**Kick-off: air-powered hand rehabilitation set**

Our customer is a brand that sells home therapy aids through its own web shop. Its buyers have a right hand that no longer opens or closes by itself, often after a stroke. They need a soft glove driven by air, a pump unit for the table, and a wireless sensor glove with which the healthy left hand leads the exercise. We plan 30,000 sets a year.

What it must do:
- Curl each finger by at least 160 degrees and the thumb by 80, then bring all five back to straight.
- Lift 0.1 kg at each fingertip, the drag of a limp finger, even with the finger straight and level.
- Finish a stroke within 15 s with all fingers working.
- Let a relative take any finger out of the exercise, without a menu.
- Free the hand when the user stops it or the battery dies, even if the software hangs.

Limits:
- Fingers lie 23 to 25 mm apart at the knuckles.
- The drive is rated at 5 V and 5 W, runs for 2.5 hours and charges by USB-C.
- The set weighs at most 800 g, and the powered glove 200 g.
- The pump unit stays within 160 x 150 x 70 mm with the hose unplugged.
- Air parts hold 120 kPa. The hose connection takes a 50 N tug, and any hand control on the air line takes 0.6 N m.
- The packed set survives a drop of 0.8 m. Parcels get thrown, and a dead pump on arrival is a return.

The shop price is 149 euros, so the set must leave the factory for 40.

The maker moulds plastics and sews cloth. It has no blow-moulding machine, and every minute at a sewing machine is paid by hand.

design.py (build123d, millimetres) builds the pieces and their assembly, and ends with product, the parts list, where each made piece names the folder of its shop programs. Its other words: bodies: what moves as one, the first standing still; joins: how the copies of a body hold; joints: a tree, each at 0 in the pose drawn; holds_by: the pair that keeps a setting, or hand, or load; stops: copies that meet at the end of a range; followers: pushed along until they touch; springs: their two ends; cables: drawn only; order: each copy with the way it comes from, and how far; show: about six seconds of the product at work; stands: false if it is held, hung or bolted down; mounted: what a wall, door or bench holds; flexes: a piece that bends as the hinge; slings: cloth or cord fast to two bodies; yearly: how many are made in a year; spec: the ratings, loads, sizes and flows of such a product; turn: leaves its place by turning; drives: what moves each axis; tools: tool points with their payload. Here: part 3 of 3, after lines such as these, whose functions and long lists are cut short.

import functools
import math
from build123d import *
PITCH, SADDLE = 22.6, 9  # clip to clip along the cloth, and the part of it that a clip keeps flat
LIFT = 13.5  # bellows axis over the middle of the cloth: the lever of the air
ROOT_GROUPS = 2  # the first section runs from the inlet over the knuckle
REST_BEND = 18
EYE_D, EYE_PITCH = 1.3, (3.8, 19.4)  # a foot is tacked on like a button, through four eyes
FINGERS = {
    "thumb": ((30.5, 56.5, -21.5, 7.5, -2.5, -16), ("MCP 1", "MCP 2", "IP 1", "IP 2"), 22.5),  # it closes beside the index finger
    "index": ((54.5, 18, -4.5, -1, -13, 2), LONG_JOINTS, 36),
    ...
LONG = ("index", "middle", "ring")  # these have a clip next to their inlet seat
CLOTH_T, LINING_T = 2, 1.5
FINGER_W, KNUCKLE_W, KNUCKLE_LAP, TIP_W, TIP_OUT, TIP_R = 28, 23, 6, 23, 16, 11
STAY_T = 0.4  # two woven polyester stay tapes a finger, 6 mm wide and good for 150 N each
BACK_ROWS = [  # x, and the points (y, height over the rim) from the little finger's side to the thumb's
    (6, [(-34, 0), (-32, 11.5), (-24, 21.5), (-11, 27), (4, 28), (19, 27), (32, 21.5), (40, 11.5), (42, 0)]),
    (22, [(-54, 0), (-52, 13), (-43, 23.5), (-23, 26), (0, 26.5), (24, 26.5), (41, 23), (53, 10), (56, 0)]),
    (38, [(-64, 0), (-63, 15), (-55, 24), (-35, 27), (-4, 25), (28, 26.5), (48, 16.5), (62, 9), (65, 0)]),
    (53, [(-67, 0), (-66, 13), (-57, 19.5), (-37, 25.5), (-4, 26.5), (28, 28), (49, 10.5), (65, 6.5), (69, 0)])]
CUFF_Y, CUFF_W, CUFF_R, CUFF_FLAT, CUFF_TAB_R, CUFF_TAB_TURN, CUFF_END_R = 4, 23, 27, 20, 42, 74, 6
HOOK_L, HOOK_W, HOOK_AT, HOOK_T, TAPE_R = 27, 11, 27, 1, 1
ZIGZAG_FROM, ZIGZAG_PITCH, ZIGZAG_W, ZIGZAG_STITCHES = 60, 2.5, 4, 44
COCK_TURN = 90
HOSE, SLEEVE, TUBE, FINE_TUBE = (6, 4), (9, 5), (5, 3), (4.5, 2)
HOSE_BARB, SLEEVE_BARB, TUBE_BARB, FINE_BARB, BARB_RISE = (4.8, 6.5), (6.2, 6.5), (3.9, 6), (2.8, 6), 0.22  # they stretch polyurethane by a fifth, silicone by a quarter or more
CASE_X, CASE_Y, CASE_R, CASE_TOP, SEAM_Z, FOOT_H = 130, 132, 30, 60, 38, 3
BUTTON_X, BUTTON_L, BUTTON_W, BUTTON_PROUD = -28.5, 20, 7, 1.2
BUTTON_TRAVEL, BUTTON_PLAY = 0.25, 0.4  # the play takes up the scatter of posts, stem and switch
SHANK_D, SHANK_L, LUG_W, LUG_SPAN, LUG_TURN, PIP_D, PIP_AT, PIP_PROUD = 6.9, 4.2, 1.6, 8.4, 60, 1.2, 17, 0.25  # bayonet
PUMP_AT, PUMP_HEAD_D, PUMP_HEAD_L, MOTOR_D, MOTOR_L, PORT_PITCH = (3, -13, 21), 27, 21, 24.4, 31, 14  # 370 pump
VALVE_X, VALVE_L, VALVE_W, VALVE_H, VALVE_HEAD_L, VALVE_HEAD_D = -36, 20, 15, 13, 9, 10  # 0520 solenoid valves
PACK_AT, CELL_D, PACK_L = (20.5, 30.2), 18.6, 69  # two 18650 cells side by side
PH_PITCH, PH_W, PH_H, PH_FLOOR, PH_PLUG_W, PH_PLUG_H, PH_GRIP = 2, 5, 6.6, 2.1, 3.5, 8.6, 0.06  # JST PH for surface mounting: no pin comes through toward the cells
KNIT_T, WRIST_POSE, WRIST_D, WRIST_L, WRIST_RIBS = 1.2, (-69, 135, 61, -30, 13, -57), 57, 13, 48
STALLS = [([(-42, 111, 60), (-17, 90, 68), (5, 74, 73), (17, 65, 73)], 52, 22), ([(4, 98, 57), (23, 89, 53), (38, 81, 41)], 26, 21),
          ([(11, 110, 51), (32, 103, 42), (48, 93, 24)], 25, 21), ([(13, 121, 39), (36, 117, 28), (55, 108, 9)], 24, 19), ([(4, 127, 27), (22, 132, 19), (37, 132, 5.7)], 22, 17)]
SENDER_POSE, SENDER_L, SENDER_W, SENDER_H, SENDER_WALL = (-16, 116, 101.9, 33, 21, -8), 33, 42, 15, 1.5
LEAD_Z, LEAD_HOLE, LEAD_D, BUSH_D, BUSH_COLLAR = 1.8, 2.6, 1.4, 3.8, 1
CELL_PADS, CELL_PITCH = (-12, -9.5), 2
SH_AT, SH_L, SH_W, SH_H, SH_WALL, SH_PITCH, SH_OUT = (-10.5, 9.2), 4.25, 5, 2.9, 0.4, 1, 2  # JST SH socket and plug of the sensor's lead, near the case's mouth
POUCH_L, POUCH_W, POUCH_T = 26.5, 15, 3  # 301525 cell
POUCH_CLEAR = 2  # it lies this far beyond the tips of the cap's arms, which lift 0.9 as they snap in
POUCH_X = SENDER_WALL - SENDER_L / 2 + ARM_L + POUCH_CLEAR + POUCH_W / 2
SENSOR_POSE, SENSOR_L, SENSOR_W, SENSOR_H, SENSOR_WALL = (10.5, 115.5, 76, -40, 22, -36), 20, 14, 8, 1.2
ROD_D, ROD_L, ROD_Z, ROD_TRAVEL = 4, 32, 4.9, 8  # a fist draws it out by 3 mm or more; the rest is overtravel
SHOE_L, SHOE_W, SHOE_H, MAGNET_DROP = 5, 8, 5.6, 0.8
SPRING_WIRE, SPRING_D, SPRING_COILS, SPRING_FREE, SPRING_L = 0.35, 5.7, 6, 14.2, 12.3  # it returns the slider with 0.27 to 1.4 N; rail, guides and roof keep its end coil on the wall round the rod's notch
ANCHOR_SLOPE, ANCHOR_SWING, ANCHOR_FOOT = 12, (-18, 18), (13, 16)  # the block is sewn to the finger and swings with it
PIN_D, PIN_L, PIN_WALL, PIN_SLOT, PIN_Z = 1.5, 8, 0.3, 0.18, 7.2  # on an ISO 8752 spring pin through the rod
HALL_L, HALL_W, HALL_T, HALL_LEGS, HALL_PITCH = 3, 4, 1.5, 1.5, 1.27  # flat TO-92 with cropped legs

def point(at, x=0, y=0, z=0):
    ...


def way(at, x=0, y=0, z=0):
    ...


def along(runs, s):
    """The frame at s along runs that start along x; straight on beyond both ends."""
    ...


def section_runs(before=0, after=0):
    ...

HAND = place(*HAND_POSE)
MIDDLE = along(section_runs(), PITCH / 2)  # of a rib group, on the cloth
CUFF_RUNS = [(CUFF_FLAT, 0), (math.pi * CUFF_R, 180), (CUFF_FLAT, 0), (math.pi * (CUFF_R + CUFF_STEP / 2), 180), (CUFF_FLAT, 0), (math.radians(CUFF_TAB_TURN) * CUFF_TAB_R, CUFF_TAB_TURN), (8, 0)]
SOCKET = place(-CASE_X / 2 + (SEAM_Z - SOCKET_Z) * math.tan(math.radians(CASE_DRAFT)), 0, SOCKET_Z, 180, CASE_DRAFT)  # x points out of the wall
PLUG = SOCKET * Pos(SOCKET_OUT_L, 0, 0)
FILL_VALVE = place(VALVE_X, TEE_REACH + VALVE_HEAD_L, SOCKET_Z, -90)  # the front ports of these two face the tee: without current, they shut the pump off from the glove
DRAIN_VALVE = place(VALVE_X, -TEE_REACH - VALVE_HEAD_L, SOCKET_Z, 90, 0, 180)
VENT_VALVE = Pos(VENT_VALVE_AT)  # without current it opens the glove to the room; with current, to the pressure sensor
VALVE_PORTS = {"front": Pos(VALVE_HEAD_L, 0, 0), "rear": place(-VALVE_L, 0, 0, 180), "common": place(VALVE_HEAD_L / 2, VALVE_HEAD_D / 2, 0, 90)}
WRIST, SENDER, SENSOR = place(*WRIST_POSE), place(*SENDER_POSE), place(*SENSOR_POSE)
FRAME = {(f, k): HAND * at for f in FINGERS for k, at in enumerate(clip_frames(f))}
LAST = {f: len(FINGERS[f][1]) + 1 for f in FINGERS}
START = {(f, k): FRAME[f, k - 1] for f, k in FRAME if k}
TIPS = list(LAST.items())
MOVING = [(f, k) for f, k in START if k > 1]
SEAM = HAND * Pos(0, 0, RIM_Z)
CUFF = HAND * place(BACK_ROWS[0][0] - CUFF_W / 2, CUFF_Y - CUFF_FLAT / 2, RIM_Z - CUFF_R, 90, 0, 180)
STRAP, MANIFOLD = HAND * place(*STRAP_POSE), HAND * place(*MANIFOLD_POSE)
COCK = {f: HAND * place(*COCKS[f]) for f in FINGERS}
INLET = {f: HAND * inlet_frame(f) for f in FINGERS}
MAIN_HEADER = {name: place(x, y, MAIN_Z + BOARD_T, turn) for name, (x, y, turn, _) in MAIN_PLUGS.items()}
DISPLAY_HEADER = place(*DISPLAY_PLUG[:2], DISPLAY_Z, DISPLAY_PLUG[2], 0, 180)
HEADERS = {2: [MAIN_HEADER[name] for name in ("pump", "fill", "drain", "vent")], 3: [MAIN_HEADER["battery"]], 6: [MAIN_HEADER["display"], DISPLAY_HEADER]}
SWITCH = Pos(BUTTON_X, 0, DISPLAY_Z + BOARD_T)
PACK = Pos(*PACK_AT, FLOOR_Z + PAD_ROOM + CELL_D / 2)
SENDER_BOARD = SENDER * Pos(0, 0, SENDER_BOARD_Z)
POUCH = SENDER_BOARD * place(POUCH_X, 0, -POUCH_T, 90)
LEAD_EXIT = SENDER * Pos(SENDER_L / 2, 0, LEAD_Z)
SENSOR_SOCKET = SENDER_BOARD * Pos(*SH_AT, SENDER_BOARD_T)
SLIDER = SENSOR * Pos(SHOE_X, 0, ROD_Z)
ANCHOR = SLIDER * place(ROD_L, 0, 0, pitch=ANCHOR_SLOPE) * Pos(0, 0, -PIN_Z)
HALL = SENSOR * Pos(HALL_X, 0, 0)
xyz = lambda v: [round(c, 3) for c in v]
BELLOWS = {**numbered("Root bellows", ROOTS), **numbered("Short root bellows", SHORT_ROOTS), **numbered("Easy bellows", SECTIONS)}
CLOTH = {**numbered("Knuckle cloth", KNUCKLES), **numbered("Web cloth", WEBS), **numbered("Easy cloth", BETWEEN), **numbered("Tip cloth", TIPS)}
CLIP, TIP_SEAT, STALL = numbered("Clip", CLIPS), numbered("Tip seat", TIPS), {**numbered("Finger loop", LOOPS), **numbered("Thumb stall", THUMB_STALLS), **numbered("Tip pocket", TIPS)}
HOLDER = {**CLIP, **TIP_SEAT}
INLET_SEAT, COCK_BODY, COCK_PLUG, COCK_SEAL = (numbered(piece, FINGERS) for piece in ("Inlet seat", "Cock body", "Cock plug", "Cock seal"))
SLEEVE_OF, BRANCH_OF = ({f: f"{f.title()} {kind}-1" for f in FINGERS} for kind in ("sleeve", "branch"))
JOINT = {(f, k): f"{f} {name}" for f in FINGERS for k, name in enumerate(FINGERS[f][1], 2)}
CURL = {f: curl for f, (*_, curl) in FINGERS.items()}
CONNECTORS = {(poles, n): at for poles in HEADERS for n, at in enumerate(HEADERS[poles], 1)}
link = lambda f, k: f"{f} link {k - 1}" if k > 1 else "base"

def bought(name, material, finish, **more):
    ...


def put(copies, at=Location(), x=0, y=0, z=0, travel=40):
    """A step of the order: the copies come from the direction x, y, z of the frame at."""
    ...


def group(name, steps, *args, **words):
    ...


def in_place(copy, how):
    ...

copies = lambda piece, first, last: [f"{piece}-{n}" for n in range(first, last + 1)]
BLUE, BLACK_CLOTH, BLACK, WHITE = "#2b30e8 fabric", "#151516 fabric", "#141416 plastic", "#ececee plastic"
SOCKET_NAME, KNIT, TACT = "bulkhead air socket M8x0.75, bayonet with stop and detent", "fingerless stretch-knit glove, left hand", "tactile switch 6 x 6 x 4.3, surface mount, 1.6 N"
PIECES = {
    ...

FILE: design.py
    **{f"{name} tube": bought("silicone hose 5 x 3", "silicone", "#dfe3e4 rubber", tube=TUBE[0]) for name in ("Pressure", "Suction", "Socket", "Vent", "Link")},
    "Sensor tube": bought("silicone hose 4.5 x 2", "silicone", "#dfe3e4 rubber", tube=FINE_TUBE[0]),
    "Hose reducer": bought("straight barbed hose fitting, for 3 mm and 2 mm bore", "PP", WHITE, grams=0.1),
    **{f"{f.title()} sleeve": bought("silicone hose 9 x 5", "silicone", "#30323f rubber", tube=SLEEVE[0]) for f in FINGERS},
    **{name: bought("polyurethane hose 6 x 4", "TPU", "#0f0f10 plastic", tube=HOSE[0]) for name in ("Supply hose", *(f"{f.title()} branch" for f in FINGERS))},
    "Battery pack": bought("lithium-ion battery pack, two 18650 cells, 3.7 V 4 Ah, with protection board and thermistor", "lithium-ion", "#2f7fd0 plastic", grams=95),
    "Pouch cell": bought("lithium polymer pouch cell 301525, 3.7 V, 90 mAh, three leads, with protection board and thermistor", "foil pouch, lithium polymer", "silver foil", grams=2.4),
    "Display": bought("segment LCD 80 x 47 with backlight and five-key touch film, 3.3 V", "glass", "#120c10 plastic", grams=34),
    "Switch body": bought(TACT, "PA6", "black plastic", grams=0.25),
    "Switch knob": bought(TACT, "POM", "grey plastic", grams=0.03),
    **{f"Header {poles}": bought(f"JST PH board connector, surface mount, {poles} poles", "PA6", WHITE, grams=0.1 * poles) for poles in HEADERS},
    **{f"Lead plug {poles}": bought(f"JST PH plug, {poles} poles", "PA6", WHITE, grams=0.1 * poles) for poles in HEADERS},
    **{f"Sensor {part}": bought(f"JST SH {name}, 3 poles", "PA6", WHITE, grams=0.05) for part, name in (("socket", "board connector, side entry"), ("plug", "plug"))},
    "Knit glove": bought(KNIT, "fabric", BLACK_CLOTH, grams=17),
    "Knit cuff": bought(KNIT, "fabric", BLACK_CLOTH, grams=3),
    "Hall switch": bought("unipolar micropower Hall sensor, flat TO-92, 3.3 V, push-pull, on from 4 mT, off under 1 mT, low with a south pole at its face", "epoxy", "black plastic", grams=0.1),
}
for name, piece in PIECES.items():
    if "bought" not in piece:
        piece["folder"] = name.lower().replace(" ", "_")


def finger_joins(f):
    n = LAST[f]
    front = "Knuckle panel-1" if f in LONG else "Back panel-1"
    return [[INLET_SEAT[f], "Back panel-1", "sew"], *[[CLIP[f, 0], front, "sew"] for _ in range(f in LONG)], [CLOTH[f, 2], front, "sew"], [CLIP[f, 1], CLOTH[f, 2], "sew"],
            *[[CLOTH[f, k], CLOTH[f, k - 1], "sew"] for k in range(3, n + 1)],
            *[[part[f, k], CLOTH[f, k], "sew"] for k in range(2, n + 1) for part in (HOLDER, STALL) if (f, k) in part],
            *[[BELLOWS[f, k + 1], BELLOWS[f, k], "glue"] for k in range(ROOT_GROUPS, n)],
            *[[BELLOWS[f, max(k, ROOT_GROUPS)], CLIP[f, k], "snap"] for k in range(n) if (f, k) in CLIP],
            [BELLOWS[f, ROOT_GROUPS], INLET_SEAT[f], "glue"], [BELLOWS[f, n], TIP_SEAT[f, n], "glue"],
            [SLEEVE_OF[f], INLET_SEAT[f], "press"], [SLEEVE_OF[f], COCK_BODY[f], "press"], [BRANCH_OF[f], COCK_BODY[f], "press"], [BRANCH_OF[f], "Manifold chamber-1", "press"],
            [COCK_PLUG[f], COCK_BODY[f], "snap"]]


def finger_order(f):
    """Loops and pocket are sewn to the bare cloth, inboard of the eyes, and are held aside while clips and seats are tacked on. The bellows is bonded aside, and is squeezed short and bent in like a hose."""
    n = LAST[f]
    steps = [put(CLOTH[f, k], FRAME[f, k], x=1, travel=25) for k in range(3, n + 1)]
    steps += [put(STALL[f, k], FRAME[f, k], z=-1, travel=10) for k in range(n + 1) if (f, k) in STALL]
    steps += [put(INLET_SEAT[f], INLET[f], z=1)] + [put(HOLDER[f, k], FRAME[f, k], z=1) for k in range(n + 1) if (f, k) in HOLDER]
    sections = [put(BELLOWS[f, ROOT_GROUPS]), *[put(BELLOWS[f, k + 1], FRAME[f, k], x=1, travel=12) for k in range(ROOT_GROUPS, n)]]
    return steps + [{"group": f + " actuator", "steps": sections}, in_place(f"@{f} actuator", "threaded")]


def cock_order(f):
    plug = group(f + " plug", [put(COCK_PLUG[f]), in_place(COCK_SEAL[f], "opened")], COCK[f], z=1)
    return [put(SLEEVE_OF[f], INLET[f], x=1, travel=10), *group(f + " valve", [put(COCK_BODY[f]), *plug], COCK[f], x=-1, travel=10)]


def curled(angle, fingers=FINGERS):
    """Joint values at one pressure: all sections bend alike, until the wearer's joints are at their end."""
    return {JOINT[f, k]: min(angle, CURL[f]) - REST_BEND for f, k in MOVING if f in fingers}


def mirrored(share):
    """The sensor's joints as the healthy hand closes."""
    return {"mirror slider": share * ROD_TRAVEL, "mirror anchor": share * ANCHOR_SWING[1] / 2}


def lead(finish, *stations, d=1.2):
    return {"d": d, "finish": finish, "through": [["base", xyz(Vector(at)), xyz(Vector(heading).normalized())] for at, heading in stations]}


def on_cloth(f, s):
    """The frame s along a finger's cloth from its first clip."""
    return FRAME[f, 0] * along(section_runs() * LAST[f], s)

def overlock(f):
    """The sewn edge of a finger's cloth: up one side, round the tip and down the other. Beside a web it starts at the fork."""
    fork, edge, inset = 2.5 * PITCH, (FINGER_W - CLOTH_T) / 2, (KNUCKLE_W - CLOTH_T) / 2
    station = lambda s, y, *heading: [link(f, min(round(s / PITCH), LAST[f])), xyz(point(on_cloth(f, s), y=y)), xyz(way(on_cloth(f, s), *heading))]
    spots = [(fork, edge), *((k * PITCH, edge) for k in range(3, LAST[f])), ((LAST[f] - 0.5) * PITCH, edge), (LAST[f] * PITCH + TIP_OUT - TIP_R, (TIP_W - CLOTH_T) / 2)]
    root = [(PITCH - KNUCKLE_LAP, inset), (2 * PITCH, edge)]
    up, down = root * (f in ("thumb", "index")) + spots, root * (f not in LONG) + spots
    return {"d": CLOTH_T + 0.6, "finish": THREAD, "through": [*(station(s, y, 1) for s, y in up), station(LAST[f] * PITCH + TIP_OUT - CLOTH_T / 2, 0, 0, -1), *(station(s, -y, -1) for s, y in down[::-1])]}


def stay(f, side):
    """A stay tape: stitched under the cloth in one length from the back of the hand to the fingertip. Every tack of clips and tip seat goes through it, so it carries the bellows' 17 N."""
    spots = [(1, -KNUCKLE_LAP), *((k, 0) for k in range(1, LAST[f] + 1)), (LAST[f], TIP_OUT / 2)]
    return {"d": STAY_T, "finish": THREAD, "through": [[link(f, k), xyz(point(FRAME[f, k], x, side * EYE_PITCH[1] / 2, -CLOTH_T / 2)), xyz(way(FRAME[f, k], x=1))] for k, x in spots]}


def hem(spots, d):
    """The rolled edge of a stall of the sensor glove."""
    line = Edge.make_spline([Vector(*p) for p in spots])
    rim = Edge.make_circle((d - KNIT_T) / 2, Plane(line @ 1, z_dir=line % 1))
    return lead(BLACK_CLOTH, *((rim @ (n / 8), rim % (n / 8)) for n in range(9)), d=2 * KNIT_T)


def flow(f, pressure, start, end):
    return {"of": "air", "bar": 10 * pressure, "in": xyz(start), "out": xyz(end), "open": {f + " cock": 0}, "shut": {f + " cock": COCK_TURN}, "bore": 1.5}


def pole(plug, n, heading=-1):
    """Where a wire enters a plug of the main board, n poles from its middle."""
    return point(MAIN_HEADER[plug], n * PH_PITCH, 0, PH_PLUG_H), (0, 0, heading)


UP, RED, THREAD, DARK_THREAD = (0, 0, 1), "red plastic", "#2328d2 thread", "#232325 thread"
OPEN_HAND = curled(0) | mirrored(0)
PAIR, TRIO = [(-1, RED), (1, BLACK)], [(-1, RED), (0, BLACK), (1, WHITE)]
SENSOR_CORES = [(-1, -0.3, -0.2), (0, 0, 0.35), (1, 0.3, -0.2)]  # pole, and place in the lead
ZIGZAG = [CUFF * along(CUFF_RUNS, ZIGZAG_FROM + n * ZIGZAG_PITCH) * Pos(0, ZIGZAG_W - CUFF_W / 2, CLOTH_T / 2) for n in range(ZIGZAG_STITCHES)]
WRIST_ROW = BACK_ROWS[0][1]
SIDE_SEAMS = [Edge.make_spline([point(SEAM, x, *spots[side]) for x, spots in BACK_ROWS]) for side in (0, -1)]
BOX_STITCH = [point(STRAP, HOOK_AT + sx * (HOOK_L / 2 - 1), sy * (HOOK_W / 2 - 1), CLOTH_T / 2 + 0.1) for sx, sy in ((-1, -1), (1, -1), (1, 1), (-1, 1))]
SUCTION, RELIEF, PROOF = 0.06, 0.09, 0.12  # N/mm2; the pump stalls at 0.075 of suction and 0.1 of pressure
BELLOWS_AREA, WALL_SPRING = 192, 2.2  # mm2; N mm for each degree that a section is bent from its resting curl


def torque(pressure, end):
    """N m about the cloth that are left at the end of a stroke. Worn, suction pulls about the wearer's joints, 10 mm lower, with 1.7 times the lever."""
    return round((pressure * BELLOWS_AREA * LIFT - WALL_SPRING * abs(end - REST_BEND)) / 1000, 3)


product = {
    "name": "Pneumatic hand rehabilitation glove with pump unit and sensor glove",
    "yearly": 30000,
    "pieces": PIECES,
    "bodies": {
        "base": ["Lower shell-1"],
        **{link(*key): [part[key] for part in (HOLDER, BELLOWS, CLOTH, STALL) if key in part] for key in MOVING},
        **{f + " cock": [COCK_PLUG[f], COCK_SEAL[f]] for f in FINGERS},
        "knob": ["Switch knob-1"],
        "button": ["Button-1"],
        "slider": ["Sensor slider-1", "Magnet-1"],
        "anchor": ["Sensor anchor-1", "Anchor pin-1"],
    },
    "joins": [
        *[join for f in FINGERS for join in finger_joins(f)],
        *[[CLOTH[a, 2], CLOTH[b, 2], "sew"] for a, b in zip(LONG, LONG[1:])],  # up to the knuckle; beyond it the lap is free, so that a finger can curl alone
        *[[a + "-1", b + "-1", how] for a, b, how in [
            ("Knuckle panel", "Back panel", "sew"), ("Palm panel", "Back panel", "sew"), ("Cuff", "Back panel", "sew"), ("Cuff hook tape", "Cuff", "sew"), ("Thumb strap", "Palm panel", "sew"), ("Strap hook tape", "Thumb strap", "sew"),
            ("Manifold chamber", "Manifold base", "weld"), ("Supply hose", "Manifold chamber", "press"), ("Supply hose", "Hose plug", "press"),
            ("Plug ring", "Air socket", "press"),  # the ring only seals; the plug is held by its bayonet lugs
            ("Window", "Upper shell", "glue"), ("Display", "Display board", "solder"), ("Switch body", "Display board", "solder"),
            ("Battery pad", "Lower shell", "glue"), ("Pump foam", "Pump motor", "glue"), ("Pump pad", "Pump head", "glue"), ("Pressure sensor", "Main board", "solder"), ("USB socket", "Main board", "solder"),
            ("Pressure tube", "Pump head", "press"), ("Suction tube", "Pump head", "press"), ("Pressure tube", "Solenoid valve", "press"),
            ("Socket tube", "Air socket", "press"), ("Socket tube", "Air tee", "press"), ("Vent tube", "Air tee", "press"), ("Sensor tube", "Pressure sensor", "press"),
            ("Transmitter stand", "Knit glove", "sew"), ("Transmitter stand", "Transmitter case", "glue"), ("Transmitter cap", "Transmitter case", "snap"), ("Lead bush", "Transmitter case", "snap"),
            ("Pouch cell", "Transmitter board", "glue"),  # by thin foam tape
            ("Sensor base", "Knit glove", "glue"), ("Sensor hood", "Sensor base", "weld"), ("Hall switch", "Sensor base", "glue"), ("Magnet", "Sensor slider", "glue"),
            ("Sensor anchor", "Knit glove", "sew"), ("Anchor pin", "Sensor anchor", "press"), ("Sensor socket", "Transmitter board", "solder"), ("Sensor plug", "Sensor socket", "press")]],
        ["Suction tube-1", "Solenoid valve-2", "press"], ["Intake filter-1", "Solenoid valve-2", "press"], ["Battery pad-2", "Battery pack-1", "glue"],
        ["Vent tube-1", "Solenoid valve-3", "press"], ["Link tube-4", "Solenoid valve-3", "press"], ["Link tube-4", "Hose reducer-1", "press"], ["Sensor tube-1", "Hose reducer-1", "press"], ["Pump pad-2", "Pump motor-1", "glue"],
        *[[f"Link tube-{n}", end, "press"] for n, valve in enumerate(("Solenoid valve-1", "Solenoid valve-2", "Relief valve-1"), 1) for end in ("Air tee-1", valve)],
        *[[f"Valve pad-{n}", f"Solenoid valve-{n}", "glue"] for n in (1, 2, 3)],
        *[[foot, "Lower shell-1", "glue"] for foot in copies("Foot", 1, 4)],
        *[[f"Header {poles}-{n}", "Display board-1" if at is DISPLAY_HEADER else "Main board-1", "solder"] for (poles, n), at in CONNECTORS.items()],
        *[[f"Lead plug {poles}-{n}", f"Header {poles}-{n}", "press"] for poles, n in CONNECTORS],
    ],
    "joints": [
        *[{"name": JOINT[f, k], "type": "hinge", "on": link(f, k - 1), "moves": link(f, k), "at": xyz((START[f, k] * MIDDLE).position),
           "axis": xyz(way(START[f, k], y=1)), "range": [-REST_BEND, CURL[f] - REST_BEND], "flexes": BELLOWS[f, k]} for f, k in MOVING],
        *[{"name": f + " cock", "type": "hinge", "on": "base", "moves": f + " cock", "at": xyz(COCK[f].position), "axis": xyz(way(COCK[f], z=1)), "range": [0, COCK_TURN],
           "holds_by": [COCK_SEAL[f], COCK_BODY[f]]} for f in FINGERS],
        {"name": "power switch", "type": "slide", "on": "base", "moves": "knob", "at": xyz(SWITCH.position), "axis": [0, 0, -1], "range": [0, BUTTON_TRAVEL], "holds_by": ["Switch knob-1", "Switch body-1"]},
        {"name": "power button", "type": "slide", "on": "base", "moves": "button", "at": [BUTTON_X, 0, CASE_TOP], "axis": [0, 0, -1], "range": [-BUTTON_PLAY, BUTTON_TRAVEL], "holds_by": "hand"},
        {"name": "mirror slider", "type": "slide", "on": "base", "moves": "slider", "at": xyz(SLIDER.position), "axis": xyz(way(SLIDER, x=1)), "range": [0, ROD_TRAVEL]},
        {"name": "mirror anchor", "type": "hinge", "on": "slider", "moves": "anchor", "at": xyz(point(ANCHOR, z=PIN_Z)), "axis": xyz(way(ANCHOR, y=1)), "range": list(ANCHOR_SWING), "holds_by": "hand"},
    ],
    "stops": [
        *[{"joint": f + " cock", "at": at, "between": [COCK_PLUG[f], COCK_BODY[f]]} for f in FINGERS for at in (0, COCK_TURN)],
        {"joint": "power button", "at": -BUTTON_PLAY, "between": ["Button-1", "Upper shell-1"]},
        {"joint": "power button", "at": BUTTON_TRAVEL, "between": ["Button-1", "Switch knob-1"]},
        *[{"joint": "mirror slider", "at": at, "between": ["Sensor slider-1", stop]} for at, stop in ((0, "Sensor hood-1"), (ROD_TRAVEL, "Sensor base-1"))],
    ],
    "followers": [{"joint": "power switch", "between": ["Switch knob-1", "Button-1"], "toward": -1}],
    "slings": [*[[CLOTH[f, k], link(f, k - 1), link(f, k)] for f, k in MOVING], ["Knit glove-1", "base", "anchor"]],
    "springs": [{"copy": "Slider spring-1", "from": ["slider", xyz(point(SLIDER, SHOE_L / 2))], "to": ["base", xyz(point(SLIDER, SHOE_L / 2 + SPRING_L))]}],
    # Each rib group is a drive, rated under suction and at its peak under pressure; all share one air channel and move together unless a cock is shut
    "drives": [{"joint": JOINT[f, k], "by": [CLIP[f, k - 1], BELLOWS[f, k]], "rated": torque(SUCTION, 0), "peak": torque(RELIEF, CURL[f]), "speed": CURL[f] / 5} for f, k in MOVING],
    "tools": [{"on": TIP_SEAT[key], "at": xyz(FRAME[key].position), "payload_kg": 0.1} for key in TIPS],
    "order": [
        put("Lower shell-1"),
        *group("pump", [put(["Pump head-1", "Pump motor-1"]), in_place("Pump foam-1", "wound"), put("Pump pad-1", x=-1), put("Pump pad-2", x=1)], z=1),
        put("Pump clamp-1", z=1),
        put(copies("Screw", 9, 10), z=1),
        *group("valves", [put("Air tee-1"), put("Link tube-1", y=1), put("Link tube-2", y=-1), put("Link tube-3", z=1), put("Socket tube-1", x=-1), put("Relief valve-1", z=1),
                          put("Solenoid valve-1", y=1), put("Solenoid valve-2", y=-1), put("Intake filter-1", y=-1), put(copies("Valve pad", 1, 2), z=1)], z=1),
        put("Socket nut-1", z=1),
        put("Air socket-1", SOCKET, x=1, travel=20),  # through wall and nut into the tube
        *group("vent", [put("Solenoid valve-3"), put("Valve pad-3", z=1), put("Link tube-4", x=1), put("Hose reducer-1", x=1)], z=1),
        *[in_place(f"{name} tube-1", "threaded") for name in ("Pressure", "Suction", "Vent")],  # like the long hoses, bent by hand and pushed on at both ends
        put("Battery pad-1", z=1),
        *group("pack", [put("Battery pack-1"), put("Battery pad-2", z=1)], z=1),
        {"group": "main", "steps": [put("Main board-1"), put("Pressure sensor-1", z=1), put("USB socket-1", z=1), put([f"Header {poles}-{n}" for (poles, n), at in CONNECTORS.items() if at is not DISPLAY_HEADER], z=1)]},
        {"put": ["@main"], "path": [[0, -1, 0], [0, 0, 40]]},  # the charging socket slides into its opening
        put(copies("Screw", 5, 8), z=1),
        in_place("Sensor tube-1", "threaded"),
        put([f"Lead plug {poles}-{n}" for (poles, n), at in CONNECTORS.items() if at is not DISPLAY_HEADER], z=1),
        *group("lid", [put("Upper shell-1"), put("Window-1", z=-1), put("Button-1", z=-1),
                       *group("front", [put("Display board-1"), put(["Switch body-1", "Switch knob-1"], z=1), put("Display-1", z=1), put("Header 6-2", z=-1)], z=-1),
                       put(copies("Small screw", 1, 4), z=-1), put("Lead plug 6-2", z=-1)], z=1),
        put(copies("Screw", 1, 4), z=-1, travel=50),
        put(copies("Foot", 1, 4), z=-1),
        {"group": "plug", "steps": [put("Hose plug-1"), in_place("Plug ring-1", "opened")]},
        {**put("@plug", SOCKET, x=1, travel=15), "turn": {"at": xyz(SOCKET.position), "axis": xyz(way(SOCKET, x=1)), "angle": LUG_TURN}},
        *group("glove", [put("Back panel-1"), put("Knuckle panel-1", HAND, x=1),
                         *[put(CLOTH[f, 2], FRAME[f, 1], z=1) for f in reversed(FINGERS)],  # each laps over its neighbour's web
                         *[step for f in FINGERS for step in finger_order(f)],
                         put("Palm panel-1", HAND, z=-1),
                         *group("band", [put("Cuff-1"), put("Cuff hook tape-1", HAND, x=-1)], HAND, x=-1),
                         {"group": "strap", "steps": [put("Thumb strap-1"), put("Strap hook tape-1", STRAP, z=-1, travel=10)]}, in_place("@strap", "wound"),
                         *[step for f in FINGERS for step in cock_order(f)],
                         *[put(BRANCH_OF[f], COCK[f], x=-1, travel=10) for f in FINGERS if f != "thumb"],
                         *group("manifold", [put("Manifold chamber-1"), put("Manifold base-1", MANIFOLD, z=-1)], MANIFOLD, x=-1, travel=15), in_place(BRANCH_OF["thumb"], "threaded")], HAND, z=1),
        in_place("Supply hose-1", "threaded"),
        put("Manifold cover-1", MANIFOLD, z=1),
        put(copies("Small screw", 5, 6), MANIFOLD, z=-1, travel=15),
        # The lead comes with its plug and bush. Its bare end is drawn out through the transmitter's case; only then is the Hall switch soldered on and potted, and the lead glued in the bush
        *group("mirror glove", [put(["Knit glove-1", "Knit cuff-1"]), put("Transmitter stand-1", SENDER, z=1),
                                *group("case", [put("Transmitter case-1"), put("Lead bush-1", SENDER, x=-1)], SENDER, z=1),
                                *group("sensor", [put("Sensor base-1"), put("Hall switch-1", SENSOR, z=1),
                                                  *group("rod", [put("Sensor slider-1"), put("Magnet-1", SENSOR, z=1), put("Slider spring-1", SENSOR, x=1), put("Sensor anchor-1", SENSOR, x=1), put("Anchor pin-1", ANCHOR, y=1)], SENSOR, z=1),
                                                  put("Sensor hood-1", SENSOR, z=1)], SENSOR, z=1),
                                *group("radio", [put("Transmitter board-1"), put("Sensor socket-1", SENDER, z=1), put("Pouch cell-1", SENDER, z=-1), put("Sensor plug-1", SENDER, x=1, travel=4)], SENDER, x=-1),
                                put("Transmitter cap-1", SENDER, x=-1)], y=1, z=1, travel=80),
    ],
    # Rails: USB-C 5 V 1 A charges the pack; pack 3.7 V, 1.6 A, behind a 2.5 A resettable fuse; boost converter 5 V, 1 A, for pump and solenoids; regulator 3.3 V, 50 mA, for controller, radio, pressure sensor, display and backlight.
    # Pump 0.5 A; fill, drain and vent solenoids 0.22 A each, two at a time: a low-side FET with a flyback diode for each, on the main board, by a two-pole JST PH lead.
    # A stroke ends when the pressure sensor reads the chosen strength: 30, 55 or 80 kPa to close, -25, -40 or -60 to open, however many cocks are shut.
    # The strongest is four fifths of the pump's stall either way, where it still moves 0.4 l/min; it draws the glove's 90 cm3 down to -60 in about 3 s.
    # A stroke that hasn't got there in 13 s ends too: the controller stops the pump and drops the vent valve. Its watchdog does the same.
    # Display, touch keys and power button: the six-pole ribbon to the lid. The button toggles a latch whose RUN line holds a series FET between pack and boost converter, past the controller.
    # A stop, a loose ribbon or a flat pack so cuts pump and solenoids, and the vent valve falls open, which frees the hand from pressure and from suction.
    # Transmitter: pouch cell 3.7 V, 15 mA, behind a 0.2 A resettable fuse, charged with 45 mA; the Hall switch (3.3 V, 2 uA) reaches its controller by three wires, potted with it, glued in the bush, and plugged to the board.
    "cables": [
        *[lead(colour, (Vector(PUMP_AT) + (PUMP_HEAD_L + MOTOR_L + 2.5, side * 9, 1), UP), ((54, PUMP_AT[1] + side * 3, 42), (-1, 0.6, 0.4)), ((39 + side, 2 + side, 45.5), (-1, 1, 0)), pole("pump", side / 2)) for side, colour in PAIR],
        *[lead(colour, (point(FILL_VALVE, -3, 3 + side, VALVE_H / 2 - 0.5), UP), ((-29 + side, 23 + side, 39), (0.8, -1, 0.6)), ((-17, 18 + side, 44), (1, 0, 0.2)), pole("fill", side / 2)) for side, colour in PAIR],
        *[lead(colour, (point(DRAIN_VALVE, -3, 3 + side, 0.5 - VALVE_H / 2), UP), ((-26 + side, -18, 41), (0.6, 1, 0.3)), ((-13 + side, 1, 44.5), (0.6, 1, 0)), pole("drain", -side / 2)) for side, colour in PAIR],
        *[lead(colour, (point(VENT_VALVE, -3, 3 + side, VALVE_H / 2 - 0.5), UP), ((3 - side, -31 + side, 43.5), (0.6, 1, 0.1)), ((20 - side, 1, 44.5), (0.5, 1, 0)), pole("vent", side / 2)) for side, colour in PAIR],
        *[lead(colour, (point(PACK, PACK_L / 2 - 3.5 + 1.5 * n, CELL_D - 3, 6.7), (0, 1, 0.8)), ((52.5 + 1.5 * n, 50.5, 33), UP), ((50 + 1.8 * n, 47.5, 44.5), (-0.6, -1, 0)), pole("battery", n)) for n, colour in TRIO],
        *[lead("grey plastic", pole("display", n, 1), ((-6, 35 + n * PH_PITCH, 45), (-1, -0.3, 0)), ((-17.5, 34 + n * PH_PITCH, 29), (0, 0, -1)), ((-17.5, 34 + n * PH_PITCH, 14), (0, 0, -1)),
               ((-21, 34 + n * PH_PITCH, 10.5), (-1, 0, 0)), ((-24.5, 34 + n * PH_PITCH, 14), UP), (point(DISPLAY_HEADER, n * PH_PITCH, 0, PH_PLUG_H), UP), d=1)
          for n in (-2.5, -1.5, -0.5, 0.5, 1.5, 2.5)],  # the loop lets the lid be laid aside
        *[lead(BLACK, *((point(at, *spot), way(at, *heading)) for at, spot, heading in (
            (HALL, (-HALL_L / 2 - HALL_LEGS / 2, n * HALL_PITCH, HALL_T / 2), (-1, -n, 0)), (SENSOR, (-SENSOR_L / 2, y, HALL_T / 2 + z), (-1, 0, 0)),
            (LEAD_EXIT, (5 + z, 6 + y, -10), (0, 0.2, 1)),  # slack for the stretch of the knit
            (LEAD_EXIT, (2, y, z), (-1, 0, 0)), (LEAD_EXIT, (-SENDER_WALL - BUSH_COLLAR, y, z), (-1, 0, 0)),
            (SENDER, (3, -7 - y, 3.5 + z), (-1, -0.5, 0)), (SENDER, (-3 - y, -2, 3.5 + z), (0, 1, 0)), (SENDER, (5 - y, 5, 3 + z), (0, 1, 0)),  # a loop lets the socket come out of the case
            (SENSOR_SOCKET, (SH_L / 2 + SH_OUT, n * SH_PITCH, SH_H / 2), (-1, 0, 0)))), d=0.6) for n, y, z in SENSOR_CORES],
        *[lead(colour, (point(POUCH, CELL_PADS[1] + n * CELL_PITCH, POUCH_W / 2, POUCH_T / 2), way(POUCH, y=1)),
               *((point(SENDER_BOARD, x, CELL_PADS[1] + n * CELL_PITCH, -0.6), way(POUCH, y=1)) for x in (POUCH_X - POUCH_W / 2 - POUCH_CLEAR, CELL_PADS[0] + 2)),  # taped to the board, clear of the cap's arm
               (point(SENDER_BOARD, CELL_PADS[0], CELL_PADS[1] + n * CELL_PITCH), way(POUCH, z=1)), d=0.7) for n, colour in TRIO],
        *[lead(THREAD, (a, b - a), (b, b - a), d=0.6) for a, b in zip(BOX_STITCH, BOX_STITCH[1:] + BOX_STITCH[:1])],
        lead(DARK_THREAD, *((point(at, y=(-1) ** n * ZIGZAG_W / 2), way(at, x=1)) for n, at in enumerate(ZIGZAG)), d=0.4),  # the hem of the cuff
        lead(DARK_THREAD, *((point(SEAM, BACK_ROWS[0][0], *spot), way(SEAM, 0, b[0] - a[0], b[1] - a[1])) for a, spot, b in zip(WRIST_ROW, WRIST_ROW[1:], WRIST_ROW[2:])), d=1.4),  # the seam of cuff and back
        *[lead(DARK_THREAD, *((point(FRAME[f, 1], (-1) ** n * 0.6 + 1 - KNUCKLE_LAP, n * ZIGZAG_PITCH, CLOTH_T / 2), way(FRAME[f, 1], y=1)) for n in range(-4, 5)), d=0.4) for f in FINGERS],  # the seam of blue and black
        *[lead(DARK_THREAD, *((rim @ (n / 6), rim % (n / 6)) for n in range(7)), d=1.4) for rim in SIDE_SEAMS],  # the seams of back and palm
        *[overlock(f) for f in FINGERS],
        *[stay(f, side) for f in FINGERS for side in (-1, 1)],
        *[hem(spots, d) for spots, _, d in STALLS],
    ],
    "show": [
        {"move": {"power button": BUTTON_TRAVEL}, "seconds": 0.2},
        {"move": {"power button": 0}, "seconds": 0.2},
        {"move": OPEN_HAND, "seconds": 1},
        {"move": curled(CURL["thumb"]) | mirrored(0.6), "seconds": 0.8, "steady": True},
        {"move": curled(CURL["index"]) | mirrored(1), "seconds": 0.5, "steady": True},
        {"move": curled(CURL["little"]), "seconds": 0.3, "steady": True},  # the fist
        {"move": OPEN_HAND, "seconds": 1.3},
        {"move": {f + " cock": COCK_TURN for f in FINGERS if f != "index"} | curled(REST_BEND), "seconds": 0.5},  # the hand is let go and falls back to its resting curl; four fingers are shut off and stay there
        {"move": curled(CURL["index"], ["index"]) | mirrored(1), "seconds": 1.3},
    ],
    "stands": False,
    "mounted": ["Cuff-1", "Knit cuff-1"],  # the wearer's wrists hold the gloves, and the pump unit stands on its feet
    "spec": {
        "grams": 720,
        "volts": 5,
        "watts": 5,
        "run_hours": 2.5,
        "loads": [
            *[{"in": copy, "bar": 10 * PROOF} for copy in ("Manifold chamber-1", "Air tee-1", "Cock body-1", "Easy bellows-1")],
            {"joint": "index cock", "newton_metres": 0.6},  # finger and thumb force it against its stop
            {"on": "Hose plug-1", "newtons": 50, "way": xyz(way(PLUG, x=1))},  # a tug at the hose
        ],
        # The fill valve blows from its front port into the fingers, and the drain valve draws from them by its own
        "flows": [*[flow(f, RELIEF, point(FILL_VALVE * VALVE_PORTS["front"], TUBE_BARB[1] / 2), point(FRAME[f, k], z=LIFT)) for f, k in TIPS],
                  flow("index", SUCTION, point(FRAME["index", LAST["index"]], z=LIFT), point(DRAIN_VALVE * VALVE_PORTS["front"], TUBE_BARB[1] / 2))],
    },
}
